**Background**

Builders of microscope inspection, laser marking and probing machines need a motorised XY stage. It carries the work under a head that stands still. They buy it as a catalogue unit, build it into machines that run for ten years or more, and repair it at their customers' sites.

**Goals**

- Travel 272 mm in X and 304 mm in Y, both level, with a payload of 5 kg.
- Speed up to 3 m/s on both axes.
- Acceleration of 10 m/s² on both axes, with each axis accelerating or braking for up to a sixth of the time.
- Scanning at 50 mm/s with the speed held within 1%.
- Position read in steps of 1 µm.
- Axes square within 0.1 mrad after setting.
- Switches, position sensors and flexing cables can be changed without separating the axes.

**Constraints**

- Volume: 200 a year.
- Everything, including what moves, stays within 650 mm in X, 800 mm in Y and 180 mm in height at all positions.
- Mass at most 55 kg, for two people to lift.
- Existing work fixtures use six M6 screws: two rows of three along X, 132 mm apart, at 69.5 mm pitch. The machine's bed is drilled to suit the stage.
- Existing drive cabinets run on 230 V. They have one output per axis with a 325 V bus, 2 A lasting and 6 A for 1 s.
- Protective earthing to IEC 60204-1.
- Clean, dry room at 15 to 30 °C. The machine's own guard keeps hands out.
- Factory cost at most €6,000.
- The maker is a precision machining and sheet-metal shop with a small motor assembly room. Dedicated tooling may cost €10,000 in all, and there is no hand scraping.

# The design

## What each axis has to push

The work moves in both directions, so one axis carries the other. I estimate the upper carriage at 3 kg, the upper base with its fittings at 19.5 kg and the lower carriage at 4 kg.

- Upper axis: 3 + 5 = 8 kg. To reach 3 m/s at mid-travel it needs 3²/(2 × 0.136) = 33 m/s², or 265 N. I set 270 N peak and 90 N lasting.
- Lower axis: 4 + 19.5 + 3 + 5 = 31.5 kg. At 10 m/s² that is 315 N, and over a sixth of the time 315 × √(1/6) = 129 N lasting. I set 435 N peak and 145 N lasting.

A lower axis that reaches 3 m/s within its travel needs 933 N. At the same current that takes a coil unit of about 550 mm, which with 304 mm of travel needs over 850 mm of track. The 800 mm limit rules it out, so 3 m/s in Y is missed. With 435 N, 3 m/s would need a moved mass under 15 kg, and the upper base alone has 19.5 kg, so I ask the buyer: is 2.05 m/s in Y, only at mid-travel and before friction, enough? The answer isn't in yet.

## Which axis goes underneath

| Layout | At the brief's limits | Result |
|---|---|---|
| Y (304) below, X (272) above | 31.5 kg on the lower motor | chosen |
| X below, Y above | upper base 32 mm longer, about 1 kg more to push | loses |
| Table on two crossed beams, driven at both beam ends | four motors, but the cabinet has two outputs | loses |

## A drive for 3 m/s and smooth scanning

| Drive | Numbers | Result |
|---|---|---|
| Ball screw, 16 mm, 20 mm lead | needs 9,000 rev/min; about 5,500 is allowed over a 600 mm span | too slow |
| Iron-core linear motor | 0.8 T over 60 × 160 mm pulls the carriage down with 2.4 kN and cogs | spoils the 1% scan |
| Ironless linear motor | no pull on the carriage, no cogging | chosen |

The U-shaped magnet track is 80 mm deep. Standing up under an 18 mm carriage it takes 98 mm an axis before any floor, or 196 mm for two. Lying flat it is 31.2 mm high, and each axis comes to 80 mm.

## The magnet gap

Two steel yokes 7.6 mm thick sit on a 16 mm spacer. Magnets 4.5 mm thick lie in seats 0.5 mm deep, which leaves a gap of 8 mm. The coil blade is 6.8 mm thick: 5.6 mm of coil between two 0.6 mm plates. That leaves 0.6 mm of air a side.

At 0.67 T the faces attract with 0.67²/(2µ₀) = 179 kPa, or 3.0 kN on a 320 mm module. The free lip of each yoke bends about 0.06 mm, a tenth of the air.

Six coils above and nine below should give about 48 and 72 N/A, still to be tested. The lower winding loses 3 × 2² × 6.6 Ω × 1.3 (hot copper) = 103 W. The heat leaves across the air gaps and through the bar that holds the blade, and a thermistor on each phase trips the drive.

| | Upper | Lower |
|---|---|---|
| Needed, peak / lasting | 265 / 33 N | 315 / 129 N |
| Motor, peak / lasting | 270 / 90 N | 435 / 145 N |
| Bus voltage at 6 A, hot copper, of 325 V | 202 V at 3 m/s | 247 V at 2.05 m/s |

There is no gearing and no brake. Both axes are level.

## Rails under the fixture screws

The fixture rows are 132 mm apart, so the rails are too, and the load goes straight down. Each axis has two 15 mm miniature rails and four long blocks rated 6.37 kN. With the payload's centre 50 mm above the table, the worst lower block carries about 350 N downward: 77 N of weight, 40 N from the table at the end of X, 96 N from Y acceleration and 270 × 0.136/(2 × 0.132) = 139 N from X acceleration. The blocks have far more capacity than the load needs.

The rail beside the scale lies against a milled shoulder and is the master. The other has 0.3 mm of play and is set from it.

## Squaring without scraping

The upper base turns about one close-fitting dowel. The second dowel, 150.6 mm away, has 0.2 mm of play, which gives 0.1/150.6 = 0.66 mrad each way. I expect the machined datums to be at most 0.4 mrad out. The four M6 screws between the axes are reached from above by sliding the table aside.

## One section for both bases

A cast-iron frame of the same section (about 5,400 mm² × 1,224 mm) weighs some 30 kg more and breaks the 55 kg limit. Milling the lower base from solid plate turns nearly half of an 18.5 kg blank into chips. One aluminium extrusion, cut to 676 and 548 mm, needs a single die and brings its side grooves with it. The cost aim and the tooling limit settle this choice.

| Pieces | Material | Process | What it asks of the shape |
|---|---|---|---|
| Bases | aluminium 6063-T6 | extruded, sawn, milled, anodised | constant section; seats, end steps and holes are cut |
| Carriages, end plates, buffer blocks | aluminium 6061-T6 | milled from plate, anodised | flat blocks |
| Forcer bars and strips | aluminium 6061-T6 | milled from bar, anodised | straight groove, open pocket |
| Yokes, track spacers | mild steel S235 | sawn, milled, ground, nickel plated | flat faces; magnet seats open to the front |
| Coil plates | phenolic laminate | routed | plain rectangles |
| Guards, brackets, boxes, chain plates | stainless steel 304 | laser cut, bent | 1.52, 1.9 or 2.28 mm sheet |
| Head brackets | aluminium 6063-T6 | sawn from angle, drilled | stock angle |
| Flags for the switches | stainless steel 304 | laser cut, bent in an offset tool | two bends close together |
| Cable covers | aluminium 5052-H32 | laser cut, countersunk, anodised | flat |

At 200 a year, laser and brake need no press tools. Rails, blocks, magnets, coils, read heads, steel scale tapes, switches, chains and connectors are bought.

## Cables that follow two axes

The chains lie on their sides, because their 48 mm links then fit beside an 80 mm axis. The lower chain carries both motor cables, both encoder cables, the upper limit cable and an earth wire. All end at a closed junction box on the lower chain's fixed plate.

The encoder sockets there have 15 pins and the limit socket nine, so a 24 V plug can't go on this box's 5 V encoder sockets. It does fit the nine-pin ones on the carriages' boxes, so these and their plugs must get 15 pins too. Each base has its own earth wire to the box, with no plug in it. At 1 mm² these wires are too thin: outside a cable and unprotected, IEC 60204-1 asks for 4 mm². They must grow to that before release, and so must the machine's earth wire to the box, all with M4 lugs and screws. The lower chain has room for the upper wire, at about 4.2 mm over its insulation: the six lines then take 30.6 mm, and 1 mm beside each makes 37.6 of the 40 mm inside. At the box this wire has to turn square into its lug. A lug 14 mm long leaves about 6 mm for that bend, which needs about 13, so the lugs' places on the box are still to be worked out.

## Ends of travel

Each axis has two optical limit switches and a home switch. Two polyurethane buffers at each end stand 13 to 17 mm beyond the travel. A pair takes about 32 J.

## Assembly and service

1. Slide the nuts into the grooves, then fit rails and blocks.
2. Screw each track module together bare, push the magnets in from the open side, and screw the modules into the base.
3. Cast the coil pack into its bar, hang it under the carriage, and slide both in from the end.
4. Fit buffers, end plates, scale, read head, guard, switches and chain.
5. Build the upper axis on the lower carriage, lay the cables, and set it square.

Switches, read heads and guards unscrew from the sides, and the chain links open for their cables.

## Check against the brief

| Target | Verdict |
|---|---|
| Travel 272 × 304 mm | met; the buffers stand at least 13 mm beyond it |
| Payload 5 kg | met; about 350 N on a 6.37 kN block |
| Ten years or more | guides: (6,370/350)³ × 50 km = 300,000 km by calculation; cables, bent to 38 mm radius, to be tested |
| 3 m/s | X: to be tested; 3.0 m/s by calculation, only at mid-travel and before friction, which is to be worked out against the 23 N left at 6 A (288 N). **Y: missed**, √(2 × 435/31.5 × 0.152) = 2.05 m/s |
| 10 m/s², a sixth of the time | met by calculation: 34 in X, 13.8 in Y; 129 of 145 N lasting |
| Scan speed within 1% | to be tested |
| 1 µm steps | met by the read heads; whether they and the cabinet keep count at 3 m/s, 3 million steps a second, is to be checked |
| Square within 0.1 mrad | to be tested; the adjustment covers the expected error |
| 650 × 800 × 180 mm | met with the buffers: 578 × 715 × 160 mm, swept, or about 736 mm in Y with a plug on the lower limit socket; to be checked with the shock absorbers, which are longer |
| 55 kg | met with the buffers, 49.5 kg; 5.5 kg is left for the shock absorbers and their blocks |
| Fixture screws | met: six M6, rows 132 mm apart, 69.5 mm pitch |
| Cabinet voltage and current | voltage met by calculation, at most about 260 V, with the table empty; current to be tested, since the lower axis's full 435 N takes 435/72 = 6.0 A and leaves no margin |
| Change of switches, sensors, cables | switches and upper read head met by the layout; lower read head **missed**: its lead ends in the lower box, and two of that box's top screws are shut in under the upper base, so they must move to its side; cables to be tested, since some clips are screwed up into the upper base from below |
| Earthing | **missed** with 1 mm² wires; to be tested with thicker ones |
| Clean, dry room, 15 to 30 °C | met with an open frame; winding heat at 30 °C to be tested |
| 200 a year | served by processes that need little tooling; the hours for four a week are to be worked out |
| €6,000; €10,000 tooling | not costed, which must be done before release, with the die and casting moulds; served by the shared extrusion, steel scale tapes and laser-cut brackets |

Weak spots:

- The buffers hold the loaded lower axis only up to 1.4 m/s. A runaway from mid-travel brings 435 N × 0.152 m = 66 J, and one over the whole travel twice that, so the controller's limits and the switches must act first. Past the travel they have at most 17 mm to brake in, so before release hydraulic shock absorbers, in blocks that bear their force, must replace the buffers on both axes and stop a runaway over the whole travel (132 J below, 288 × 0.272 = 78 J above at 6 A) with the motor still pushing. Until then that stop is **missed**. Over 17 mm the lower ones would have to bear at least 132/0.017 + 435 = 8,200 N, so their stroke and size, the blocks with their screws, and their room at the ends are still to be worked out.
- With the power off, an axis coasts, at worst into those stops.
- Motor heat goes into the frame, and its effect on accuracy is still to be measured.
- The changes due before release aren't in the model yet: it still has the polyurethane buffers, the thin earth wires with their lugs and screws, the nine-pin encoder sockets and plugs on the carriages' boxes, and the lower box's top screws under the upper base.

design.py (build123d, millimetres) builds the pieces and their assembly, and ends with product, the parts list, where each made piece names the folder of its shop programs. Part 1 of 3:

FILE: design.py
"""XY cross table: two ironless linear motor stages of one section, stacked at right angles.

In a stage's own frame x runs along the stroke, y points away from the cable chain and z = 0 is the underside of its base.
"""
import math
from collections import defaultdict
from types import SimpleNamespace

from build123d import *


# What differs between the two stages
LOWER = SimpleNamespace(
    name="Lower", joint="y", base_l=676, stroke=304, at=50, force=145, module_l=320, guard_l=608, guard_screws=5,
    switches=((-300, 1), (-277, -1), (284, 1)), clips=(-220, 10, 252),  # a switch: its place, and the way its ears point
    chain_r=40, chain_z=4, floor_z=0, floor_ties=(),
    carriage_l=272, block_span=192, flags=(-132, 117), box_x=-109, holder_x=17, links=17, anchor_x=6, lead_clips=(44, -32, -96),
    forcer_l=258, coils=9, head_x=112, flag="Long flag", tie="Wide cable tie", tie_span=36,
)
UPPER = SimpleNamespace(
    name="Upper", joint="x", base_l=548, stroke=272, at=-39, force=90, module_l=256, guard_l=480, guard_screws=4,
    switches=((-231, 1), (-208, -1), (232, 1)), clips=(-151, 68, 200),
    chain_r=38, chain_z=7, floor_z=3, floor_ties=(-41, -60), flag="Flag", tie="Cable tie", tie_span=25,
    carriage_l=178, block_span=114, flags=(-82, 82), box_x=-62, holder_x=43, links=20, anchor_x=-30, lead_clips=(-33, -61),
    forcer_l=162, coils=6, head_x=30,
)
WIDTH, HEIGHT = 178, 80
SIDE = WIDTH / 2
SPEED, PEAK = 3000, 3
PAYLOAD = 5

# Fasteners; earth screws are locked by toothed washers, the plugs' screws are left dry, and all others are set with threadlocker
PITCH = {3: 0.5, 4: 0.7, 5: 0.8, 6: 1, 8: 1.25}
CLEAR = {3: 3.4, 4: 4.5, 5: 5.5, 6: 6.5, 8: 9}
CBORE = {3: 6, 4: 8, 5: 9.5, 6: 11, 8: 14}
CAP_HEAD = {3: (5.5, 2.5), 4: (7, 3), 5: (8.5, 4), 6: (10, 5), 8: (13, 6)}  # diameter, key
PAN_HEAD = {3: (5.6, 2.4), 4: (8, 3.1)}  # diameter, height
CSK_HEAD = {3: (6.72, 2), 4: (8.96, 2.5)}  # diameter, key
RUN_OUT = 2  # pitches drilled beyond a blind thread
LEAD_IN = 0.3
NUT_AF, NUT_H = 5.5, 2.4
WASHER_BORE = {3: 3.2, 4: 4.3}
BOLT_WASHER_T = 0.5  # M4
CLINCH_D, CLINCH_H, CLINCH_HOLE, CLINCH_SHANK = 6.3, 1.5, 4.2, 0.9  # M3, of the hardened kind for stainless sheet
STUD_L, PILLAR_L, PILLAR_THREAD = 10, 60, 10  # M3, in the junction box
WELD_STUD_D, WELD_STUD_L, WELD_STUD_FOOT, WELD_STUD_THREAD = 5, 25, 6.5, 7.5  # M3 inside

# Base profile
FLOOR_Z, END_Z, SEAT_Z, SHELF_Z, WALL_Z = 25, 42, 46, 48, 57
CHANNEL_W, WALL_T, END_RELIEF, PROFILE_R = 117, 4, 24, 0.5
SLOT_Z = (13.5, 32.5)
SLOT_MOUTH, SLOT_LIP, SLOT_W = 3.5, 1.5, 5.8  # takes JIS B 1163 M3 square nuts
SLOT_ROOM, SLOT_DEPTH = 2.8, 6.5  # a nut can give way by 0.4 only; the screw's tip runs on into a narrow relief
LAND_H = 0.5  # the scale's seat stands proud of the far wall, and is milled with the master rail's shoulder
VOID_W, VOID_H, VOID_Z = 35, 8, 10
BED_PITCH, BED_END, BED_SINK = 128, 18, 10
BED_SPAN = 105
FOLLOWER_PLAY = 0.3  # the second rail is set from the master
DOWEL_D, DOWEL_L, DOWEL_X, DOWEL_SLIP, DOWEL_TIGHT = 6, 20, 54, 0.03, 0.03  # between the stages
DOWEL_TRIM = 0.2  # play at the second dowel: the upper axis turns 0.66 mrad each way about the first, and the datums leave 0.4 at most
BASE_THREAD = {3: 8, 5: 13, 6: 12, 8: 12}  # depth by size
LOWER_EARTH_AT, UPPER_EARTH_AT = (-205, -SIDE, 5.5), (-104, -30, 0)  # M3, left bare in anodising
TRUNK_CLIPS = ((-212, -70, 180), (-159.5, -30, 90), (-140, 28.5, 180))  # screw and turn of the clips that carry the limit cable under the upper base
TOW_CLIPS = ((-124, -22, 90), (-150, -22, -90))  # and of those that hold the upper motor and encoder cables at the lower chain's moving end

# End plate and buffers
PLATE_T, PLATE_H, PLATE_Z, PLATE_CORNER = 15, 70, 1, 3
NOTCH_W, NOTCH_H, NOTCH_R = 70, 34, 3.5
PLATE_SCREW_SPAN, PLATE_SCREW_Z, PLATE_SINK = 93, 10.5, 8.5
LIFT_D, LIFT_SPAN, LIFT_Z = 14, 149, 33
PORT_D = 8  # hollows of the profile behind the lifting holes
COVER_SPAN, COVER_THREAD = 100, 8  # M4, for the optional cover
LOCK_Y, LOCK_Z, LOCK_THREAD = -79, 59, 8  # M5, for the transport strap, which belongs to the packing and comes off before use
STOP_T, STOP_W, STOP_H, STOP_SCREW_SPAN = 15, 61, 52, 46
BUFFER_D, BUFFER_L, BUFFER_SPAN, BUFFER_Z = 17, 18, 18, 67
# A pair of buffers takes about 32 J in the 11 mm above its screw heads, at 5.8 kN: with payload, 1.4 m/s below and 2.8 m/s above.
# They are the last stop, behind the controller's stroke limits and the limit switches; they can't hold a runaway of the lower axis.
STOP_SINK, BUFFER_FOOT = 22, 3

# Miniature 15 profile rail with long blocks
RAIL_SPAN, RAIL_W, RAIL_H, RAIL_WAIST, RAIL_PITCH, RAIL_HOLE, RAIL_SINK = 132, 15, 10, 12.6, 40, 3.5, 4.5
RAIL_CAP_H, RAIL_CAP_RIB = 1.3, 6.15  # a ring rib grips the counterbore
BLOCK_L, BLOCK_STEEL_L, BLOCK_W, BLOCK_TOP, BLOCK_GAP, BLOCK_HOLES, BLOCK_THREAD, BLOCK_PLAY = 58.8, 43.4, 32, 16, 4, 25, 4, 0.03

# Carriage
DECK_Z = SEAT_Z + BLOCK_TOP
DECK_T = HEIGHT - DECK_Z
BAND_W, BAND_DEPTH = 76, 1
BLOCK_SINK, FORCER_SINK, TABLE_THREAD, EDGE_THREAD = 9.5, 9, 12, 7
GROOVE_L, GROOVE_R, GROOVE_W, GROOVE_DEPTH, GROOVE_Z = 60, 25, 5, 5, 6  # way of the encoder lead past the buffers
STRAP_SPAN, STRAP_Z = 70, 13  # M4 in the end face, for the transport strap
DATUM_Y, DATUM_H = (RAIL_SPAN + BLOCK_W) / 2, 3  # the shoulder against which the master rail's blocks lie
LEAD_CLIP_Z, TWIN_Y = 5.5, -76

# Magnet track
TRACK_W, TRACK_H, TRACK_BACK, YOKE_T, SPACER_W = 80, 31.2, 47, 7.6, 14
SPACER_H = TRACK_H - 2 * YOKE_T
SPINE_Y = TRACK_BACK - SPACER_W / 2
POLE, MAGNET_W, MAGNET_T = 16, 14, 4.5
MAGNET_L = 60
NEST_DEPTH, NEST_PLAY, NEST_R = 0.5, 0.2, 4.5  # each magnet's seat, open to the front; its round corners are the stop
NEST_L = MAGNET_L + NEST_R - 0.5
TRACK_PITCH, YOKE_SCREW_END, YOKE_PIN_END, YOKE_PIN_D, YOKE_PIN_L = 64, 8, 20, 4, 28
YOKE_PIN_PLAYS = (DOWEL_SLIP, 0.3)  # in spacer and top yoke: the first dowel places them, the second only keeps them from turning
GAP_Z = FLOOR_Z + TRACK_H / 2

# Forcer: three coils span five poles. 190 turns a coil in 0.67 T give 48 N/A above and 72 N/A below.
# The lasting force makes 60 and 103 W, which cross the air gaps and the bar into the frame with the winding at about 100 C.
# The coils are bonded between two thin plates, and this pack is vacuum-cast into its bar in a closed mould. The mould bears on both
# plates and on the bar's mounting face, so the blade is parallel to that face within 0.05, with 0.6 of air a side.
# Between copper and bar lie 0.6 of laminate and 0.6 of resin; all wires outside the coils are sleeved.
MOTOR_W, FORCER_W = 94.5, 79
BAR_Y = TRACK_BACK - MOTOR_W
BAR_W, BAR_H, BAR_GROOVE, BAR_GROOVE_W, BAR_SCREW_Y, BAR_THREAD = 13, 26, 6, 8, 4, 9
COIL_L, COIL_W, COIL_T, COIL_LEG, COIL_CORE_R = 65, 25, 5.6, 10, 1.5
SKIN_T, SKIN_BACK, DUCT_W = 0.6, 1, 3.5  # the plates, their distance from the groove's floor, and the wires' room along it
BLADE_T, BLADE_W = COIL_T + 2 * SKIN_T, FORCER_W - BAR_W + BAR_GROOVE
COIL_PITCH, COIL_Y = 5 * POLE / 3, DUCT_W + COIL_L / 2
WIRE_D, WIRE_PITCH = 1.2, 1.4  # over the sleeve
THERMISTOR_D, THERMISTOR_L, THERMISTOR_ANGLE = 3, 8, 35  # over its double sleeve
# The junction pocket in the bar's back, from the bar's end: the lead's sheath with its anchor ring, then five splices
JUNCTION_X, JUNCTION_L, JUNCTION_H, JUNCTION_Z, JUNCTION_DEPTH, JUNCTION_R = 8, 66, 12, -5.5, 9, 3.5
LEAD_Y, LEAD_Z, LEAD_BORE, LEAD_GRIP, FERRULE_X, FERRULE_D, FERRULE_L = 4.5, -7.5, 7, 24, 12, 7.6, 5  # resin lines the bore round the sheath
SPLICE_X, SPLICE_D, SPLICE_L = 38, 3, 14
PHASE_SPLICES, SENSE_SPLICES = ((2.6, -9), (2.6, -5.5), (2.6, -2)), ((6.3, -9.3), (6.3, -5.9))
BAR_EARTH_X, BAR_EARTH_Z = 92, -8.5  # the lead's earth core comes out to a screw in the bar's back
STRIP_T = DECK_Z - GAP_Z - BAR_H / 2
STRIP_W, STRIP_SCREW_Y = 14, 5.5

# Encoder
SCALE_W, SCALE_T, SCALE_SPARE, HEAD_GAP = 6, 0.2, 80, 0.8
HEAD_L, HEAD_W, HEAD_H, HEAD_TOP = 36, 14.8, 13.5, 59
ANGLE_W, ANGLE_H, ANGLE_T, ANGLE_SCREW_Z, HEAD_SCREW_Y, HEAD_SCREW_SPAN, HEAD_SET_D = 15, 20, 3, 15, 9.5, 20, 3.8

# Sheet metal; inside radii are one thickness
SHEET, MID_SHEET, THICK_SHEET, CORNER_R = 1.52, 1.9, 2.28, 1.5
GUARD_FOOT, GUARD_STEP, GUARD_TOP, GUARD_OUT, GUARD_LIP, GUARD_PITCH = 7, 23, 70, 21, 11, 140
SWITCH_Y, SWITCH_Z = -9.5, 39.5
SHELF_L, SHELF_OUT, SHELF_FOOT = 22, 16.3, 4.5
FLAG_W, FLAG_TOP, FLAG_STEP, FLAG_TIP, FLAG_SCREW_Z = 8, 16, -2.5, -13, (5.5, 12)
VANE_L, VANE_H = 26, 6  # of the lower flags
LIMIT_L, LIMIT_END, LIMIT_OUT, LIMIT_TOP, LIMIT_DECK, LIMIT_FOOT = 18, 2, 39, 4.5, -7.5, -30
LIMIT_SCREW_SPAN, LIMIT_SOCKET_Z = 11, -20
WALL_OUT = 5  # how far a wall that is folded down at a deck's end stands beyond it
BOX_L, BOX_TOP, BOX_BOTTOM, BOX_IN, BOX_OUT, BOX_LIP, LID_OUT, LID_WALL_FOOT = 64, 14, -46, 22.5, 87, 12, 85, -34
BOX_SCREW_SPAN, BOX_SCREW_IN, EARTH_AT = 54, 6.5, (2, -64)
LID_SCREW_SPAN, LID_SCREW_Z, ANCHOR_AT = 44, 5, (-12, -61.5)  # the lid's screws, and the stud that carries the motor lead's clip
MOTOR_SOCKET_AT, ENCODER_SOCKET_AT = (-70, -20), (-60, -0.5)
HOLDER_L, HOLDER_OUT, HOLDER_STEP, HOLDER_SCREW_SPAN, HOLDER_SCREW_Z, HOLDER_PIN_X = 34, 19.5, -2, 22, 6, 23
TRAY_L, TRAY_PIN_X, TRAY_FLANGE_Z, TRAY_SCREW_PITCH, TRAY_TIES, FLOOR_TIE_X = 100, 45, 19, 44, (-3, -10), -30
# The junction box on the lower chain plate, outside the path of the carriage's box and under that of the upper base's clips and cables
PANEL_X, PANEL_ENTRY, PANEL_IN, PANEL_OUT, PANEL_GAP, RELIEF = -86, -24, 94, 146, 0.3, 1
PANEL_MIDDLE, PANEL_TOP, TRAY_WALL_END = (PANEL_X + PANEL_ENTRY) / 2, 2 * THICK_SHEET + PILLAR_L, PANEL_ENTRY + 4
PANEL_PILLARS, PANEL_NUTS = ((-66, -102), (-44, -102)), ((-66, -130), (-44, -130))
PANEL_MOTORS = ((-124, 18), (-124, 51))  # in the end wall: lower axis, upper axis
PANEL_SIGNALS = (18.5, 36.5, 54.5)  # heights in the outer wall: lower encoder, upper limits, upper encoder
PANEL_SOCKETS = ("Feedback socket", "Signal socket", "Feedback socket")  # the encoders' have 15 pins, so no 24 V limit plug goes on them
PANEL_EARTHS = ((PANEL_X, -101, 24), (PANEL_ENTRY, -103, 59), (PANEL_X, -101, 50))  # lower base, upper base, the machine's earth wire
GROMMET_AT, GROMMET_L, GROMMET_W, GROMMET_WALL, GROMMET_LIP = (-116.5, 26.5), 36, 11, 2, 1.5
COVER_L, COVER_H, COVER_T, COVER_Z, COVER_SCREW_SPAN, COVER_SCREW_Z = 42, 16, 2.66, 9, 30, 12

# Cable chain
LINK_P, LINK_T, LINK_H, LINK_CHEEK, LINK_PLAY, LINK_PIN_D, LINK_EYE_D, LINK_BAR, LINK_BEND = 20, 19, 48, 2, 0.2, 6, 14, 2, 31
END_L, END_BACK_T, END_PROUD = 34, 2.5, 0.5
END_BACK = LINK_T / 2 + END_PROUD
END_SCREWS = ((25, -13), (25, 0), (25, 13), (17, 0))  # from the pin, and from half height
END_SPARES = ((17, -13), (17, 13))
LANES = SimpleNamespace(lower_motor=-13.7, lower_encoder=-7.2, limits=-1.5, upper_motor=4.7, upper_encoder=11.2, earth=15.7)  # heights in the lower chain, 1 apart
PAIR_TIES, PAIR_TIE_SPAN = (-4.5, 13.9), 11.4  # the wide tie bears on the motor cables only, so the thinner ones are tied in two pairs

# Electrical fittings
SWITCH_W, SWITCH_H, FORK_T, FORK_GAP, FORK_DEPTH, EAR_X, EAR_SPAN, EAR_T, SWITCH_TAIL, SWITCH_PLUG_L, SWITCH_PLUG_H = 13.6, 16, 7, 5, 9, 7, 7, 4, 14, 14, 6
DSUB_L, DSUB_W, DSUB_T, DSUB_SPAN, DSUB_SHELL, DSUB_BACK, POST_H = 30.8, 12.5, 1, 25, (16.9, 8.3, 6), 6, 5  # IEC 60807-3 shell E
DSUB_BODY, DSUB_CUT, DSUB_R, DSUB_ANGLE = (19.3, 10.7), (20.5, 11.4), 3, 80  # its rear shell, and the cut-out that passes it
DENSE_PITCH, DENSE_ROWS, DENSE_PIN_D = 2.29, 1.98, 0.76  # the 15 pins of a high-density insert in that shell
POST_THREAD, POST_HOLE = 6, 3.2
HOOD_T, HOOD_EAR, HOOD_L = 15, 12, 33
ROUND_THREAD, ROUND_HOLE, ROUND_FRONT, ROUND_BACK, ROUND_D, ROUND_NUT_H, ROUND_PLUG_Z, ROUND_PLUG_L = 17, 17.4, 11, 10, 20, 2, 3, 27  # M17 x 1
MOTOR_D, SIGNAL_D, HEAD_LEAD_D, SWITCH_LEAD_D, EARTH_D = 6, 5, 4.4, 2.5, 2
CLIP_W, CLIP_T, CLIP_DROP, CLIP_BORE = 10, 1.2, 8.5, 3
TIE_W, TIE_T, TIE_HOLE = 3.6, 1, 4.2
MOUNT_L, MOUNT_W = 10, 8
SADDLE_H, SADDLE_EAR, SADDLE_EAR_T = 4.5, 8, 2  # the screwed foot of the tie round both leads
LUG_T, LUG_L, WASHER_T = 0.8, 12, 0.4
LOOM_D, LOOM_START = 6, 25  # the sleeve over the three switch leads

UP, DOWN, AHEAD, BACK, FAR, NEAR = (0, 0, 1), (0, 0, -1), (1, 0, 0), (-1, 0, 0), (0, 1, 0), (0, -1, 0)
ON_FLOOR = (Align.CENTER, Align.CENTER, Align.MIN)
HANGING = (Align.CENTER, Align.CENTER, Align.MAX)


# ---------------------------------------------------------------- patterns

def row(pitch, count):
    return [(i - (count - 1) / 2) * pitch for i in range(count)]


def pair(span):
    return row(span, 2)


def grid(xs, ys):
    return [(x, y) for x in xs for y in ys]


def rail_length(stage):
    return stage.base_l - 2 * END_RELIEF


def rail_holes(stage):
    return row(RAIL_PITCH, rail_length(stage) // RAIL_PITCH + 1)


def bed_holes(stage):
    holes = grid(row(BED_PITCH, (stage.base_l - 2 * BED_END) // BED_PITCH + 1), pair(BED_SPAN))
    return holes + stack_holes() if stage is UPPER else holes


def stack_holes():
    return grid(pair(RAIL_SPAN), pair(BED_SPAN))


def stack_dowels():
    return list(zip(pair(2 * DOWEL_X), pair(BED_SPAN)))


def carriage_dowels():
    return [(-y, x) for x, y in stack_dowels()]


def base_earth(stage):
    """The mouth of a base's earth thread, and its outward direction."""
    return (LOWER_EARTH_AT, NEAR) if stage is LOWER else (UPPER_EARTH_AT, DOWN)


def base_small_threads(stage):
    return [base_earth(stage)] + [((x, y, 0), DOWN) for x, y, _ in TRUNK_CLIPS + TOW_CLIPS if stage is UPPER]


def stop_holes(stage):
    return grid(pair(stage.base_l - STOP_T), pair(STOP_SCREW_SPAN))


def module_holes(stage):
    return row(TRACK_PITCH, stage.module_l // TRACK_PITCH)


def track_holes(stage):
    return [(middle + x, SPINE_Y) for middle in pair(stage.module_l) for x in module_holes(stage)]


def yoke_screws(stage):
    return sorted(row(TRACK_PITCH, stage.module_l // TRACK_PITCH - 1) + pair(stage.module_l - 2 * YOKE_SCREW_END))


def magnet_places(stage):
    return row(POLE, stage.module_l // POLE)


def yoke_pins(stage):
    return pair(stage.module_l - 2 * YOKE_PIN_END)


def block_holes(stage):
    return [(x + u, y + v) for x, y in grid(pair(stage.block_span), pair(RAIL_SPAN)) for u, v in grid(pair(BLOCK_HOLES), pair(BLOCK_HOLES))]


def table_holes(stage):
    return grid(pair(BED_SPAN) if stage is LOWER else row((stage.block_span + BLOCK_HOLES) / 2, 3), pair(RAIL_SPAN))


def forcer_screws(stage):
    return row(2 * POLE, stage.forcer_l // (2 * POLE))


def coil_places(stage):
    return row(COIL_PITCH, stage.coils)


def lid_screws(stage):
    return [stage.box_x + BOX_L / 2 + x for x in pair(LID_SCREW_SPAN)]


def holder_screws(stage):
    return [stage.holder_x + x for x in pair(HOLDER_SCREW_SPAN)]


def edge_holes(stage):
    """Threads in a carriage's edges: size, mouth and outward direction."""
    return [
        *[(3, (x, -SIDE, z), NEAR) for x, z in grid(stage.flags, FLAG_SCREW_Z)],
        *[(4, (x, -SIDE, LID_SCREW_Z), NEAR) for x in lid_screws(stage)],
        *[(4, (x, -SIDE, HOLDER_SCREW_Z), NEAR) for x in holder_screws(stage)],
        *[(3, (stage.head_x + x, SIDE, HEAD_TOP + ANGLE_SCREW_Z - DECK_Z), FAR) for x in pair(HEAD_SCREW_SPAN)],
        *[(3, (-stage.carriage_l / 2, y, COVER_SCREW_Z), BACK) for y in pair(COVER_SCREW_SPAN)],
        *[(4, (-stage.carriage_l / 2, y, STRAP_Z), BACK) for y in pair(STRAP_SPAN)],
        *[(3, (x, SIDE, LEAD_CLIP_Z), FAR) for x in stage.lead_clips],
        (3, (-stage.carriage_l / 2, TWIN_Y + SADDLE_EAR, DECK_T / 2), BACK),
    ]


def box_screws():
    return grid(pair(BOX_SCREW_SPAN), (-BOX_IN - BOX_SCREW_IN, -BOX_OUT + BOX_SCREW_IN))


def shelf_holes():
    return grid(pair(2 * EAR_X), [SWITCH_Y + y for y in pair(EAR_SPAN)])


def panel_earths():
    """The mouths of the junction box's earth threads, and their outward directions."""
    return [(mouth, BACK if mouth[0] == PANEL_X else AHEAD) for mouth in PANEL_EARTHS]


def wall_ties(stage):
    """The ties on a chain plate's wall: piece, place, height from the chain's middle, and span."""
    first, second = [(stage.tie, x, 0, stage.tie_span) for x in TRAY_TIES]
    return [first, second] if stage is UPPER else [first, *[("Narrow cable tie", TRAY_TIES[1], z, PAIR_TIE_SPAN) for z in PAIR_TIES]]


def tray_reach(stage):
    """From the base's side to the chain plate's inner face."""
    return HOLDER_OUT + 2 * (END_BACK + stage.chain_r)


# ---------------------------------------------------------------- shared features

def aim(point, way):
    """A place whose z points along way, with its x level."""
    return Plane(point, x_dir=FAR if way[0] else AHEAD, z_dir=way).location


def level(points, z):
    return Locations(*[(x, y, z) for x, y in points])


def tap_drill(d):
    return round(d - PITCH[d] + 0.01, 1)


def drilled(d, depth, wide=0, wide_depth=0):
    """The room of a blind hole below z = 0 with its drill point, opened to wide as far as wide_depth."""
    tip = depth + d / 2 / math.tan(math.radians(59))
    mouth = [(wide / 2, 0), (wide / 2, -wide_depth), (d / 2, -wide_depth)] if wide else [(d / 2, 0)]
    with BuildPart() as room:
        with BuildSketch(Plane.XZ):
            Polygon((0, 0), *mouth, (d / 2, -depth), (0, -tip), align=None)
        revolve(axis=Axis.Z)
    return room.part


def tapped(d, depth):
    return drilled(tap_drill(d), depth + RUN_OUT * PITCH[d], d, depth)


def folded(points, length, thickness=SHEET, plane=Plane.YZ, free_ends=(0, -1)):
    """Sheet bent along the middle line through points, centred on the plane, with the corners of its free ends rounded."""
    with BuildPart() as sheet:
        with BuildSketch(plane):
            with BuildLine():
                FilletPolyline(*points, radius=1.5 * thickness)
            trace(line_width=thickness)
        extrude(amount=length / 2, both=True)
        corners = [plane.from_local_coords((*points[end], side)) for end in free_ends for side in pair(length)]
        fillet([min(sheet.edges(), key=lambda edge: (edge.center() - corner).length) for corner in corners], CORNER_R)
    return sheet.part


# ---------------------------------------------------------------- frame

def base_section(stock=0.0):
    """The extruded section; stock lies on the underside, the channel floor, the rail seats, their shoulders and, twice as thick, on the scale's land."""
    shoulder = (RAIL_SPAN + RAIL_W) / 2 - stock
    half = lambda play: [(SIDE, -stock), (SIDE, WALL_Z), (SIDE - WALL_T, WALL_Z), (SIDE - WALL_T, SHELF_Z), (shoulder + play, SHELF_Z),
                         (shoulder + play, SEAT_Z + stock), (CHANNEL_W / 2, SEAT_Z + stock), (CHANNEL_W / 2, FLOOR_Z + stock)]
    with BuildSketch() as section:
        Polygon(*half(0), *[(-y, z) for y, z in reversed(half(FOLLOWER_PLAY))], align=None)
        fillet(section.vertices().filter_by(lambda v: abs(v.X) > SIDE - WALL_T - 1 and v.Y > SEAT_Z), PROFILE_R)
        with Locations((SIDE - WALL_T / 2, SHELF_Z)):
            Rectangle(WALL_T / 2 + LAND_H + 2 * stock, WALL_Z - SHELF_Z, align=Align.MIN)
        with Locations(*grid(pair(WIDTH - SLOT_DEPTH), SLOT_Z)):
            Rectangle(SLOT_DEPTH, SLOT_MOUTH, mode=Mode.SUBTRACT)
        with Locations(*grid(pair(WIDTH - 2 * SLOT_LIP - SLOT_ROOM), SLOT_Z)):
            RectangleRounded(SLOT_ROOM, SLOT_W, 0.4, mode=Mode.SUBTRACT)
        with Locations((0, VOID_Z)):
            SlotOverall(VOID_W, VOID_H, mode=Mode.SUBTRACT)
        with Locations(*grid(pair(LIFT_SPAN), [LIFT_Z])):
            Circle(PORT_D / 2, mode=Mode.SUBTRACT)
    return section.sketch


def base(stage):
    with BuildPart() as part:
        extrude(Plane.YZ * base_section(), amount=stage.base_l / 2, both=True)
        with level(grid(pair(stage.base_l), [0]), END_Z):
            Box(2 * END_RELIEF, WIDTH + 2 * LAND_H, WALL_Z, align=ON_FLOOR, mode=Mode.SUBTRACT)
        with level(grid(rail_holes(stage), pair(RAIL_SPAN)), SEAT_Z):
            add(tapped(3, BASE_THREAD[3]), mode=Mode.SUBTRACT)
        with level(track_holes(stage), FLOOR_Z):
            add(tapped(5, BASE_THREAD[5]), mode=Mode.SUBTRACT)
        with level(stop_holes(stage), FLOOR_Z):
            add(tapped(6, BASE_THREAD[6]), mode=Mode.SUBTRACT)
        with level(bed_holes(stage), FLOOR_Z):
            CounterBoreHole(CLEAR[6] / 2, CBORE[6] / 2, BED_SINK)
        with Locations(*[aim((way[0] * stage.base_l / 2, y, PLATE_SCREW_Z), way) for way in (AHEAD, BACK) for y in pair(PLATE_SCREW_SPAN)]):
            add(tapped(8, BASE_THREAD[8]), mode=Mode.SUBTRACT)
        with Locations(*[aim(*hole) for hole in base_small_threads(stage)]):
            add(tapped(3, BASE_THREAD[3]), mode=Mode.SUBTRACT)
        if stage is UPPER:
            for (x, y), play in zip(stack_dowels(), (DOWEL_SLIP, DOWEL_TRIM)):
                with Locations(aim((x, y, 0), DOWN)):
                    CounterSinkHole((DOWEL_D + play) / 2, (DOWEL_D + play) / 2 + LEAD_IN, counter_sink_angle=90)
    return part.part


def make_lower_base():
    return base(LOWER)


def make_upper_base():
    return base(UPPER)


def end_plate_outline(notch_r=NOTCH_R):
    with BuildSketch() as outline:
        with Locations((0, PLATE_Z)):
            Rectangle(WIDTH, PLATE_H, align=(Align.CENTER, Align.MIN))
        chamfer(outline.vertices(), PLATE_CORNER)
        with Locations((0, PLATE_Z)):
            RectangleRounded(NOTCH_W, 2 * NOTCH_H, notch_r, mode=Mode.SUBTRACT)
    return outline.sketch


def make_end_plate():
    """x = 0 lies on the base's end."""
    with BuildPart() as part:
        extrude(Plane.YZ * end_plate_outline(), amount=PLATE_T)
        with Locations(*[aim((PLATE_T, y, PLATE_SCREW_Z), AHEAD) for y in pair(PLATE_SCREW_SPAN)]):
            CounterBoreHole(CLEAR[8] / 2, CBORE[8] / 2, PLATE_SINK)
        with Locations(*[aim((PLATE_T, y, LIFT_Z), AHEAD) for y in pair(LIFT_SPAN)]):
            Hole(LIFT_D / 2)
        with Locations(aim((PLATE_T, LOCK_Y, LOCK_Z), AHEAD)):
            add(tapped(5, LOCK_THREAD), mode=Mode.SUBTRACT)
        with level(grid([PLATE_T / 2], pair(COVER_SPAN)), PLATE_Z + PLATE_H):
            add(tapped(4, COVER_THREAD), mode=Mode.SUBTRACT)
    return part.part


def make_buffer_block():
    with BuildPart() as part:
        Box(STOP_T, STOP_W, STOP_H, align=ON_FLOOR)
        with level(grid([0], pair(STOP_SCREW_SPAN)), STOP_H):
            CounterBoreHole(CLEAR[6] / 2, CBORE[6] / 2, STOP_SINK)
        with Locations(*[aim((STOP_T / 2, y, BUFFER_Z - FLOOR_Z), AHEAD) for y in pair(BUFFER_SPAN)]):
            Hole(4 / 2)
    return part.part


def make_buffer():
    with BuildPart() as part:
        Cylinder(BUFFER_D / 2, BUFFER_L, align=ON_FLOOR)
        fillet(part.edges().sort_by(Axis.Z)[-1], 2)
        with Locations((0, 0, BUFFER_L)):
            CounterBoreHole(CLEAR[4] / 2, CBORE[4] / 2, BUFFER_L - BUFFER_FOOT)
    return part.part


def carriage(stage):
    """z = 0 lies on the guide blocks."""
    with BuildPart() as part:
        Box(stage.carriage_l, WIDTH, DECK_T, align=ON_FLOOR)
        with Locations((0, DATUM_Y, 0)):
            Box(stage.carriage_l, SIDE - DATUM_Y, DATUM_H, align=(Align.CENTER, Align.MIN, Align.MAX))
        chamfer(part.edges().group_by(Axis.Z)[0].sort_by(Axis.Y)[0], LEAD_IN)
        with Locations((0, 0, DECK_T)):
            Box(stage.carriage_l, BAND_W, BAND_DEPTH, align=HANGING, mode=Mode.SUBTRACT)
        with level(block_holes(stage), DECK_T):
            CounterBoreHole(CLEAR[3] / 2, CBORE[3] / 2, BLOCK_SINK)
        with level(grid(forcer_screws(stage), [BAR_Y + BAR_SCREW_Y]), DECK_T):
            CounterBoreHole(CLEAR[4] / 2, CBORE[4] / 2, FORCER_SINK)
        with level(table_holes(stage), DECK_T):
            add(tapped(6, TABLE_THREAD), mode=Mode.SUBTRACT)
        with BuildSketch(Plane.XY.offset(GROOVE_Z)):
            with Locations((GROOVE_DEPTH - GROOVE_R - stage.carriage_l / 2, 0)):
                SlotCenterToCenter(GROOVE_L, 2 * GROOVE_R, rotation=90)
        extrude(amount=GROOVE_W / 2, both=True, mode=Mode.SUBTRACT)
        for d, mouth, way in edge_holes(stage):
            with Locations(aim(mouth, way)):
                add(tapped(d, EDGE_THREAD), mode=Mode.SUBTRACT)
        if stage is LOWER:
            with level(carriage_dowels(), DECK_T):
                CounterSinkHole((DOWEL_D - DOWEL_TIGHT) / 2, DOWEL_D / 2 + LEAD_IN, counter_sink_angle=90)
    return part.part


def make_lower_carriage():
    return carriage(LOWER)


def make_upper_carriage():
    return carriage(UPPER)


# ---------------------------------------------------------------- guides

def rail_bar(length, play=0.0):
    w, n, h = RAIL_W / 2 + play, RAIL_WAIST / 2 + play, RAIL_H
    half = [(w, 0), (w, 0.45 * h), (n, 0.58 * h), (n, 0.68 * h), (w, 0.8 * h), (w, 0.95 * h + play), (w - 0.05 * h, h + play)]
    with BuildPart() as bar:
        with BuildSketch(Plane.YZ):
            Polygon(*half, *[(-y, z) for y, z in reversed(half)], align=None)
        extrude(amount=length / 2, both=True)
    return bar.part


def rail(stage):
    with BuildPart() as part:
        add(rail_bar(rail_length(stage)))
        with level(grid(rail_holes(stage), [0]), RAIL_H):
            CounterBoreHole(RAIL_HOLE / 2, CBORE[3] / 2, RAIL_SINK)
    return part.part


def make_lower_rail():
    return rail(LOWER)


def make_upper_rail():
    return rail(UPPER)


def make_guide_block():
    # The balls and their return ways are drawn as a close sliding fit
    with BuildPart() as part:
        with Locations((0, 0, BLOCK_GAP)):
            Box(BLOCK_STEEL_L, BLOCK_W, BLOCK_TOP - BLOCK_GAP, align=ON_FLOOR)
            Box(BLOCK_L, BLOCK_W - 1, BLOCK_TOP - BLOCK_GAP - 0.6, align=ON_FLOOR)  # end caps with their seals
        with BuildSketch(Plane.YZ.offset(BLOCK_L / 2)):  # grease nipple
            with Locations((0, BLOCK_TOP - 3)):
                RegularPolygon(2.3, 6)
        extrude(amount=2)
        with Locations((BLOCK_L / 2 + 3, 0, BLOCK_TOP - 3)):
            Cylinder(1.5, 2, rotation=(0, 90, 0))
        add(rail_bar(BLOCK_L, BLOCK_PLAY), mode=Mode.SUBTRACT)
        with level(grid(pair(BLOCK_HOLES), pair(BLOCK_HOLES)), BLOCK_TOP):
            Hole(3 / 2, BLOCK_THREAD)
    return part.part


def make_rail_cap():
    with BuildPart() as part:
        with BuildSketch(Plane.XZ):
            r = CBORE[3] / 2
            Polygon((0, 0), (r, 0), (r, -LEAD_IN), (RAIL_CAP_RIB / 2, -LEAD_IN), (r, LEAD_IN - RAIL_CAP_H), (r - LEAD_IN, -RAIL_CAP_H), (0, -RAIL_CAP_H), align=None)
        revolve(axis=Axis.Z)
    return part.part


# ---------------------------------------------------------------- linear motor

def yoke(stage, top):
    """The screws' row lies on y = 0."""
    with BuildPart() as part:
        with Locations((0, SPACER_W / 2, 0)):
            Box(stage.module_l, TRACK_W, YOKE_T, align=(Align.CENTER, Align.MAX, Align.MIN))
        with BuildSketch(Plane.XY.offset(0 if top else YOKE_T - NEST_DEPTH)):
            with Locations(*grid(magnet_places(stage), [SPACER_W / 2 - TRACK_W])):
                RectangleRounded(MAGNET_W + NEST_PLAY, 2 * NEST_L, NEST_R)
        extrude(amount=NEST_DEPTH, mode=Mode.SUBTRACT)
        with level(grid(module_holes(stage), [0]), YOKE_T):
            Hole((CBORE if top else CLEAR)[5] / 2)
        with level(grid(yoke_screws(stage), [0]), YOKE_T):
            if top:
                CounterSinkHole(CLEAR[4] / 2, CSK_HEAD[4][0] / 2, counter_sink_angle=90)
            else:
                Hole(4 / 2)
        for x, play in zip(yoke_pins(stage), YOKE_PIN_PLAYS):
            with Locations((x, 0, YOKE_T)):
                CounterSinkHole((YOKE_PIN_D + (play if top else -DOWEL_TIGHT)) / 2, YOKE_PIN_D / 2 + LEAD_IN, counter_sink_angle=90)
    return part.part


def track_spacer(stage):
    with BuildPart() as part:
        Box(stage.module_l, SPACER_W, SPACER_H, align=ON_FLOOR)
        for xs, d in ((module_holes(stage), CLEAR[5]), (yoke_screws(stage), CLEAR[4])):
            with level(grid(xs, [0]), SPACER_H):
                Hole(d / 2)
        for x, play in zip(yoke_pins(stage), YOKE_PIN_PLAYS):
            with Locations((x, 0, SPACER_H)):
                CounterSinkHole((YOKE_PIN_D + play) / 2, YOKE_PIN_D / 2 + LEAD_IN, counter_sink_angle=90)
    return part.part


def make_lower_top_yoke():
    return yoke(LOWER, True)


def make_upper_top_yoke():
    return yoke(UPPER, True)


def make_lower_bottom_yoke():
    return yoke(LOWER, False)


def make_upper_bottom_yoke():
    return yoke(UPPER, False)


def make_lower_track_spacer():
    return track_spacer(LOWER)


def make_upper_track_spacer():
    return track_spacer(UPPER)


def make_magnet():
    with BuildPart() as part:
        Box(MAGNET_W, MAGNET_L, MAGNET_T, align=ON_FLOOR)
        chamfer(part.edges().filter_by(Axis.Y), LEAD_IN)
    return part.part


def junction_outline(stage):
    """In the bar's back, along x and z."""
    with BuildSketch(Plane.XZ) as outline:
        with Locations((JUNCTION_X - stage.forcer_l / 2, JUNCTION_Z)):
            RectangleRounded(JUNCTION_L, JUNCTION_H, JUNCTION_R, align=(Align.MIN, Align.CENTER))
    return outline.sketch


def forcer_bar(stage):
    """y = 0 is its back, z = 0 the middle of the air gap."""
    with BuildPart() as part:
        with BuildSketch(Plane.YZ):
            Rectangle(BAR_W, BAR_H, align=(Align.MIN, Align.CENTER))
            with Locations((BAR_W, 0)):
                Rectangle(2 * BAR_GROOVE, BAR_GROOVE_W, mode=Mode.SUBTRACT)
        extrude(amount=stage.forcer_l / 2, both=True)
        extrude(junction_outline(stage), amount=JUNCTION_DEPTH, dir=FAR, mode=Mode.SUBTRACT)  # breaks into the groove, where the wires pass
        with level(grid(forcer_screws(stage), [BAR_SCREW_Y]), BAR_H / 2):
            add(tapped(4, BAR_THREAD), mode=Mode.SUBTRACT)
        with Locations(aim((-stage.forcer_l / 2, LEAD_Y, LEAD_Z), BACK)):
            Hole(LEAD_BORE / 2, JUNCTION_X + JUNCTION_R)
        with Locations(aim((BAR_EARTH_X - stage.forcer_l / 2, 0, BAR_EARTH_Z), NEAR)):
            add(tapped(3, EDGE_THREAD), mode=Mode.SUBTRACT)
    return part.part


def forcer_strip(stage):
    """Its thickness sets the blade in the middle of the gap."""
    with BuildPart() as part:
        with Locations((0, -STRIP_SCREW_Y, 0)):
            Box(stage.forcer_l, STRIP_W, STRIP_T, align=(Align.CENTER, Align.MIN, Align.MIN))
        with level(grid(forcer_screws(stage), [0]), STRIP_T):
            Hole(CLEAR[4] / 2)
    return part.part


def coil_plate(stage):
    with BuildPart() as part:
        Box(stage.forcer_l, BLADE_W - SKIN_BACK, SKIN_T, align=(Align.CENTER, Align.MIN, Align.MIN))
    return part.part


def make_coil():
    with BuildPart() as part:
        with BuildSketch():
            RectangleRounded(COIL_W, COIL_L, COIL_CORE_R + COIL_LEG)
            RectangleRounded(COIL_W - 2 * COIL_LEG, COIL_L - 2 * COIL_LEG, COIL_CORE_R, mode=Mode.SUBTRACT)
        extrude(amount=COIL_T)
    return part.part


def make_thermistor():
    with BuildPart() as part:
        Cylinder(THERMISTOR_D / 2, THERMISTOR_L, align=ON_FLOOR)
        fillet(part.edges().sort_by(Axis.Z)[-1], 0.45 * THERMISTOR_D)
    return part.part


def thermistor_places(stage):
    """One for each phase: it lies against the round corner of a coil of the second group. Gives its tail and its direction."""
    r, angle = COIL_CORE_R + COIL_LEG, math.radians(THERMISTOR_ANGLE)
    outward, along = Vector(math.cos(angle), -math.sin(angle)), Vector(math.sin(angle), math.cos(angle))
    return [(Vector(x + COIL_W / 2 - r, DUCT_W + r) + outward * (r + THERMISTOR_D / 2) - along * THERMISTOR_L / 2, along) for x in coil_places(stage)[3:6]]


def make_lead_splice():
    with BuildPart() as part:
        Cylinder(SPLICE_D / 2, SPLICE_L, align=ON_FLOOR)
    return part.part


def make_lead_ferrule():
    """Crimped on the sheath behind the bar's end wall, whose bore it can't pass."""
    with BuildPart() as part:
        Cylinder(FERRULE_D / 2, FERRULE_L, align=ON_FLOOR)
        Hole(MOTOR_D / 2)
    return part.part


def lead_cores():
    """Where each core of the motor lead leaves the sheath, and where it enters its splice."""
    return [(Vector(LEAD_GRIP, LEAD_Y + 0.4 * (y - LEAD_Y), LEAD_Z + 0.4 * (z - LEAD_Z)), Vector(SPLICE_X, y, z)) for y, z in PHASE_SPLICES + SENSE_SPLICES]


def make_lead_potting():
    """Fills the lead's bore and the junction pocket round sheath, ferrule, cores and splices; x = 0 is the bar's end."""
    with BuildPart() as part:
        extrude(Pos(X=UPPER.forcer_l / 2) * junction_outline(UPPER), amount=JUNCTION_DEPTH, dir=FAR)
        with Locations((0, BAR_W - BAR_GROOVE, 0)):
            Box(JUNCTION_X + JUNCTION_L, BAR_GROOVE, BAR_GROOVE_W, align=(Align.MIN, Align.MIN, Align.CENTER), mode=Mode.SUBTRACT)
        for x, d, length, mode in ((0, LEAD_BORE, JUNCTION_X + JUNCTION_R, Mode.ADD), (0, MOTOR_D, LEAD_GRIP, Mode.SUBTRACT), (FERRULE_X, FERRULE_D, FERRULE_L, Mode.SUBTRACT)):
            with Locations(aim((x, LEAD_Y, LEAD_Z), AHEAD)):
                Cylinder(d / 2, length, align=ON_FLOOR, mode=mode)
        for start, splice in lead_cores():
            with Locations(aim(splice, AHEAD)):
                Cylinder(SPLICE_D / 2, SPLICE_L, align=ON_FLOOR, mode=Mode.SUBTRACT)
            with Locations(Plane((start + splice) / 2, z_dir=splice - start)):
                Cylinder(WIRE_D / 2, (splice - start).length + WIRE_D, mode=Mode.SUBTRACT)
    return part.part


def potting(stage):
    """y = 0 is the floor of the bar's groove, z = 0 the middle of the blade. The coils' centres stay empty."""
    # The wires from the splices to the coils are cast in, and no room is drawn for them
    with BuildPart() as part:
        for width, thickness in ((BAR_GROOVE, BAR_GROOVE_W), (BLADE_W, COIL_T)):
            Box(stage.forcer_l, width, thickness, align=(Align.CENTER, Align.MIN, Align.CENTER))
        with Locations(*[(0, SKIN_BACK, z) for z in (COIL_T / 2, -BLADE_T / 2)]):
            add(coil_plate(stage), mode=Mode.SUBTRACT)
        with BuildSketch():
            with Locations(*grid(coil_places(stage), [COIL_Y])):
                RectangleRounded(COIL_W, COIL_L, COIL_CORE_R + COIL_LEG)
        extrude(amount=COIL_T / 2, both=True, mode=Mode.SUBTRACT)
        with Locations(*[Plane(tail, x_dir=UP, z_dir=along) for tail, along in thermistor_places(stage)]):
            Cylinder(THERMISTOR_D / 2 + 0.02, THERMISTOR_L, align=ON_FLOOR, mode=Mode.SUBTRACT)
    return part.part


def make_lower_forcer_bar():
    return forcer_bar(LOWER)


def make_upper_forcer_bar():
    return forcer_bar(UPPER)


def make_lower_forcer_strip():
    return forcer_strip(LOWER)


def make_upper_forcer_strip():
    return forcer_strip(UPPER)


def make_lower_coil_plate():
    return coil_plate(LOWER)


def make_upper_coil_plate():
    return coil_plate(UPPER)


def make_lower_potting():
    return potting(LOWER)


def make_upper_potting():
    return potting(UPPER)


# ---------------------------------------------------------------- encoder

def scale_tape(stage):
    with BuildPart() as part:
        Box(stage.stroke + SCALE_SPARE, SCALE_T, SCALE_W, align=(Align.CENTER, Align.MIN, Align.CENTER))
    return part.part


def make_lower_scale():
    return scale_tape(LOWER)


def make_upper_scale():
    return scale_tape(UPPER)


def make_read_head():
    """y = 0 is the base's side, z = 0 the head's top."""
    with BuildPart() as part:
        with Locations((0, LAND_H + SCALE_T + HEAD_GAP, 0)):
            Box(HEAD_L, HEAD_W, HEAD_H, align=(Align.CENTER, Align.MIN, Align.MAX))
        chamfer(part.edges().filter_by(Axis.Z), 1)
        with level(grid(pair(HEAD_SCREW_SPAN), [HEAD_SCREW_Y]), 0):
            Hole(3 / 2, EDGE_THREAD)
    return part.part


def make_head_bracket():
    with BuildPart() as part:
        with BuildSketch(Plane.YZ):
            Rectangle(ANGLE_W, ANGLE_T, align=Align.MIN)
            Rectangle(ANGLE_T, ANGLE_H, align=Align.MIN)
        extrude(amount=HEAD_L / 2, both=True)
        with level(grid(pair(HEAD_SCREW_SPAN), [HEAD_SCREW_Y]), ANGLE_T):
            Hole(HEAD_SET_D / 2)  # wide, to set the head's gap
        with Locations(*[aim((x, ANGLE_T, ANGLE_SCREW_Z), FAR) for x in pair(HEAD_SCREW_SPAN)]):
            Hole(CLEAR[3] / 2)
    return part.part


# ---------------------------------------------------------------- sheet metal; y = 0 is the side that a piece is screwed to

def guard(stage):
    m = SHEET / 2
    with BuildPart() as part:
        add(folded([(m, GUARD_FOOT), (m, GUARD_STEP), (GUARD_OUT - m, GUARD_STEP), (GUARD_OUT - m, GUARD_TOP - m), (GUARD_OUT - GUARD_LIP, GUARD_TOP - m)], stage.guard_l))
        with Locations(*[aim((x, SHEET, SLOT_Z[0]), FAR) for x in row(GUARD_PITCH, stage.guard_screws)]):
            Hole(CLEAR[3] / 2)
    return part.part


def make_lower_guard():
    return guard(LOWER)


def make_upper_guard():
    return guard(UPPER)


def make_switch_bracket():
    """z = 0 is the upper side groove."""
    m, top = SHEET / 2, SWITCH_Z - SLOT_Z[1]
    with BuildPart() as part:
        add(folded([(-m, -SHELF_FOOT), (-m, top - m), (-SHELF_OUT, top - m)], SHELF_L))
        with level(shelf_holes(), top):
            Hole(CLEAR[3] / 2)
        with Locations(*[aim((x, 0, 0), FAR) for x in pair(2 * EAR_X)]):
            Hole(CLEAR[3] / 2)
    return part.part


def make_limit_holder():
    """z = 0 is the upper side groove."""
    m, front = MID_SHEET / 2, -LIMIT_L / 2 - WALL_OUT
    with BuildPart() as part:
        add(folded([(-m, LIMIT_TOP), (-m, LIMIT_DECK), (m - LIMIT_OUT, LIMIT_DECK), (m - LIMIT_OUT, LIMIT_FOOT)], LIMIT_L, MID_SHEET))
        add(folded([(0, LIMIT_DECK), (front + m, LIMIT_DECK), (front + m, LIMIT_FOOT)], DSUB_L, MID_SHEET, Plane.XZ.offset(LIMIT_OUT / 2), free_ends=[-1]))
        with BuildSketch(Plane(aim((front, -LIMIT_OUT / 2, LIMIT_SOCKET_Z), BACK))):
            add(dsub_cut_out())
        extrude(amount=-MID_SHEET, mode=Mode.SUBTRACT)
        with Locations(*[aim((x, 0, 0), FAR) for x in pair(LIMIT_SCREW_SPAN)]):
            Hole(CLEAR[3] / 2)
    return part.part


def flag(width):
    """z = 0 is the carriage's underside, as for the box and the chain holder."""
    m = MID_SHEET / 2
    with BuildPart() as part:
        add(folded([(-m, FLAG_TOP), (-m, FLAG_STEP), (SWITCH_Y, FLAG_STEP), (SWITCH_Y, FLAG_TIP)], width, MID_SHEET))
        with Locations(*[aim((0, 0, z), FAR) for z in FLAG_SCREW_Z]):
            Hole(CLEAR[3] / 2)
    return part.part


def make_flag():
    return flag(FLAG_W)


def make_long_flag():
    """Its vane keeps a limit dark from 2 or 3 beyond the stroke until the buffers are fully pressed."""
    with BuildPart() as part:
        add(flag(VANE_L + 4 * CORNER_R))
        with BuildSketch(Plane.XZ):
            with Locations((0, FLAG_TIP)):
                for width, height in ((FLAG_W, FLAG_TOP - FLAG_TIP), (VANE_L, VANE_H)):
                    RectangleRounded(width, height, CORNER_R, align=(Align.CENTER, Align.MIN))
        extrude(amount=2 * SWITCH_Y, both=True, mode=Mode.INTERSECT)
    return part.part

def make_box_lid():
    m, front = THICK_SHEET / 2, BOX_L / 2 + WALL_OUT
    with BuildPart() as part:
        add(folded([(-m, 0), (-m, BOX_TOP - m), (-LID_OUT, BOX_TOP - m)], BOX_L, THICK_SHEET, free_ends=[0]))
        add(folded([(0, BOX_TOP - m), (front - m, BOX_TOP - m), (front - m, LID_WALL_FOOT)], LID_OUT - BOX_IN, THICK_SHEET, Plane.XZ.offset((LID_OUT + BOX_IN) / 2), free_ends=[-1]))
        with BuildSketch(Plane.YZ.offset(front)):
            with Locations(MOTOR_SOCKET_AT):
                Circle(ROUND_HOLE / 2)
            with Locations(ENCODER_SOCKET_AT):
                add(dsub_cut_out())
        extrude(amount=-THICK_SHEET, mode=Mode.SUBTRACT)
        with level(box_screws() + [EARTH_AT], BOX_TOP):
            Hole(CLEAR[3] / 2)
        with Locations(*[aim((x, 0, LID_SCREW_Z), FAR) for x in pair(LID_SCREW_SPAN)]):
            Hole(CLEAR[4] / 2)
    return part.part


def make_box_trough():
    m, top = SHEET / 2, BOX_TOP - THICK_SHEET
    inner, outer = -BOX_IN - m, m - BOX_OUT
    with BuildPart() as part:
        add(folded([(-BOX_IN - BOX_LIP, top - m), (inner, top - m), (inner, BOX_BOTTOM + m), (outer, BOX_BOTTOM + m), (outer, top - m), (BOX_LIP - BOX_OUT, top - m)], BOX_L))
        with level(box_screws(), top):
            Hole(CLINCH_HOLE / 2, SHEET)
    return part.part


def make_cable_cover():
    with BuildPart() as part:
        with BuildSketch():
            RectangleRounded(COVER_L, COVER_H, CORNER_R)
        extrude(amount=COVER_T)
        with level(grid(pair(COVER_SCREW_SPAN), [COVER_Z - COVER_SCREW_Z]), COVER_T):
            CounterSinkHole(CLEAR[3] / 2, CSK_HEAD[3][0] / 2, counter_sink_angle=90)
    return part.part


def chain_holder(stage):
    m, foot = THICK_SHEET / 2, stage.chain_z - DECK_Z
    with BuildPart() as part:
        add(folded([(-m, BOX_TOP), (-m, HOLDER_STEP), (m - HOLDER_OUT, HOLDER_STEP), (m - HOLDER_OUT, foot)], HOLDER_L, THICK_SHEET))
        with Locations(*[aim((x, 0, HOLDER_SCREW_Z), FAR) for x in pair(HOLDER_SCREW_SPAN)]):
            Hole(CLEAR[4] / 2)
        with Locations(*[aim((HOLDER_PIN_X - x, THICK_SHEET - HOLDER_OUT, foot + LINK_H / 2 + z), FAR) for x, z in END_SCREWS]):
            CounterSinkHole(CLEAR[3] / 2, CSK_HEAD[3][0] / 2, counter_sink_angle=90)  # flush, to pass the switches
    return part.part


def chain_plate(stage):
    """z = 0 is the base's underside. The lower plate's floor runs on past its wall, to carry the junction box."""
    m, reach, middle = THICK_SHEET / 2, tray_reach(stage), stage.chain_z + LINK_H / 2
    flange, start = [(-m, TRAY_FLANGE_Z), (-m, stage.floor_z + m)], TRAY_WALL_END if stage is LOWER else -TRAY_L / 2
    with BuildPart() as part:
        add(folded([*flange, (-reach - m, stage.floor_z + m), (-reach - m, stage.chain_z + LINK_H)], TRAY_L / 2 - start, THICK_SHEET, Plane.YZ.offset((TRAY_L / 2 + start) / 2)))
        if stage is LOWER:
            add(folded([*flange, (4 * THICK_SHEET - reach, m)], -PANEL_X, THICK_SHEET, Plane.YZ.offset(PANEL_X / 2)))
            with BuildSketch():
                with Locations((PANEL_X, -PANEL_OUT)):
                    RectangleRounded(PANEL_ENTRY - PANEL_X, PANEL_OUT - PANEL_IN, CORNER_R, align=Align.MIN)
            extrude(amount=THICK_SHEET)
            with level(PANEL_PILLARS + PANEL_NUTS, THICK_SHEET):
                Hole(3 / 2)
        with Locations(*[aim((x, 0, SLOT_Z[0]), FAR) for x in row(TRAY_SCREW_PITCH, 3)]):
            Hole(CLEAR[3] / 2, THICK_SHEET)
        with Locations(*[aim((TRAY_PIN_X - x, -reach, middle + z), FAR) for x, z in END_SCREWS + END_SPARES]):
            Hole(CLEAR[3] / 2, THICK_SHEET)
        with Locations(*[aim((x, -reach, middle + z + side), FAR) for _, x, z, span in wall_ties(stage) for side in pair(span)]):
            Hole(TIE_HOLE / 2, THICK_SHEET)
        for x, y in grid(pair(stage.tie_span), stage.floor_ties):
            with Locations((FLOOR_TIE_X + x, y, stage.floor_z)):
                Hole(TIE_HOLE / 2)
    return part.part


def make_socket_panel():
    """Floor and three walls of the junction box, in the lower chain plate's frame."""
    m, bend, top = THICK_SHEET / 2, 2 * THICK_SHEET + RELIEF, PANEL_TOP - PANEL_GAP
    foot, walls = THICK_SHEET + bend, (PANEL_X + m, PANEL_ENTRY - m)
    with BuildPart() as part:
        add(folded([(walls[0], -PANEL_IN), (walls[0], m - PANEL_OUT), (walls[1], m - PANEL_OUT), (walls[1], -PANEL_IN)], top - foot, THICK_SHEET, Plane.XY.offset((top + foot) / 2)))
        add(folded([(m - PANEL_OUT, top), (m - PANEL_OUT, 3 * m), (-PANEL_IN, 3 * m)], PANEL_ENTRY - PANEL_X - 2 * bend, THICK_SHEET, Plane.YZ.offset(PANEL_MIDDLE), free_ends=[-1]))
        for x in walls:  # beside the corner reliefs, the end walls reach down to the chain plate
            with BuildSketch(Plane.YZ.offset(x)):
                with Locations((-PANEL_IN, THICK_SHEET + PANEL_GAP)):
                    RectangleRounded(PANEL_OUT - PANEL_IN - bend, 2 * bend, CORNER_R, align=(Align.MAX, Align.MIN))
            extrude(amount=m, both=True)
        with Locations(*[aim((PANEL_X, y, z), BACK) for y, z in PANEL_MOTORS]):
            Hole(ROUND_HOLE / 2, THICK_SHEET)
        with Locations(*[aim(*earth) for earth in panel_earths()]):
            Hole(CLINCH_HOLE / 2, THICK_SHEET)
        with BuildSketch(Plane.XZ.offset(PANEL_OUT)):
            with Locations(*grid([PANEL_MIDDLE], PANEL_SIGNALS)):
                add(dsub_cut_out())
        extrude(amount=-THICK_SHEET, mode=Mode.SUBTRACT)
        with BuildSketch(Plane.YZ.offset(PANEL_ENTRY)):
            with Locations(GROMMET_AT):
                SlotOverall(GROMMET_L, GROMMET_W, rotation=90)
        extrude(amount=-THICK_SHEET, mode=Mode.SUBTRACT)
        with level(PANEL_PILLARS + PANEL_NUTS, 2 * THICK_SHEET):
            Hole(CLEAR[3] / 2, THICK_SHEET)
    return part.part


def make_panel_cover():
    """Top and fourth wall of the junction box."""
    m = SHEET / 2
    wall = PANEL_GAP + m - PANEL_IN
    with BuildPart() as part:
        add(folded([(-PANEL_OUT, PANEL_TOP + m), (wall, PANEL_TOP + m), (wall, THICK_SHEET + PANEL_GAP)], PANEL_ENTRY - PANEL_X, plane=Plane.YZ.offset(PANEL_MIDDLE)))
        with level(PANEL_PILLARS, PANEL_TOP + SHEET):
            Hole(CLEAR[3] / 2)
    return part.part


def make_lower_chain_holder():
    return chain_holder(LOWER)


def make_upper_chain_holder():
    return chain_holder(UPPER)


def make_lower_chain_plate():
    return chain_plate(LOWER)


def make_upper_chain_plate():
    return chain_plate(UPPER)


# ---------------------------------------------------------------- cable chain; z = 0 is half its height, and it bends toward -y

def cheeks(outer, inner, web, pin_x=None):
    """Both side plates of a link: an outer leaf, an inner leaf, the web between them and the pin."""
    skin = LINK_H / 2 - LINK_CHEEK
    with BuildPart() as part:
        extrude(Plane.XY.offset(skin) * outer, amount=LINK_CHEEK, dir=UP)
        extrude(Plane.XY.offset(skin - LINK_CHEEK) * inner, amount=LINK_CHEEK - LINK_PLAY, dir=UP)
        extrude(Plane.XY.offset(skin - LINK_PLAY) * web, amount=LINK_PLAY, dir=UP)
        if pin_x is not None:
            with Locations((pin_x, 0, skin - LINK_PLAY)):
                Cylinder(LINK_PIN_D / 2, LINK_CHEEK, align=ON_FLOOR)
        mirror(about=Plane.XY)
    return part.part


def make_chain_link():
    r = LINK_T / 2
    with BuildSketch() as outer:
        Circle(r)
        Polygon((0, -r), (0.65 * LINK_P, -r), (0.83 * LINK_P, r), (0, r), align=None)
        Circle((LINK_PIN_D + LINK_PLAY) / 2, mode=Mode.SUBTRACT)
        with Locations((LINK_P, 0)):
            Circle(r + LINK_PLAY, mode=Mode.SUBTRACT)
    with BuildSketch() as inner:
        Polygon((LINK_P / 4, -r), (3 * LINK_P / 4, -r), (LINK_P - 1, r), (1, r), align=None)
        Circle(LINK_EYE_D / 2 + LINK_PLAY, mode=Mode.SUBTRACT)
        with Locations((LINK_P, 0)):
            Circle(LINK_EYE_D / 2)
    with BuildPart() as part:
        add(cheeks(outer.sketch, inner.sketch, outer.sketch & inner.sketch, LINK_P))
        inside = LINK_H - 4 * LINK_CHEEK
        with Locations((LINK_P / 2, LINK_BAR / 2 - r, 0)):  # cross bar
            Box(LINK_P / 2 - 1, LINK_BAR, inside)
        with Locations((LINK_P / 2, r - LINK_BAR / 2, 0)):  # lid
            Box(LINK_P - 3, LINK_BAR, inside)
        with BuildSketch(Plane.XZ.offset(-r)):  # the lid's sunk frame and its hinge
            with Locations((LINK_P / 2, 2)):
                Rectangle(LINK_P - 9, inside - 10)
            with Locations((LINK_P / 2, 6)):
                Rectangle(LINK_P - 15, inside - 16, mode=Mode.SUBTRACT)
            with Locations((LINK_P / 2, 2.5 - inside / 2)):
                Rectangle(LINK_P - 9, 1)
        extrude(amount=LINK_BAR / 2, mode=Mode.SUBTRACT)
    return part.part
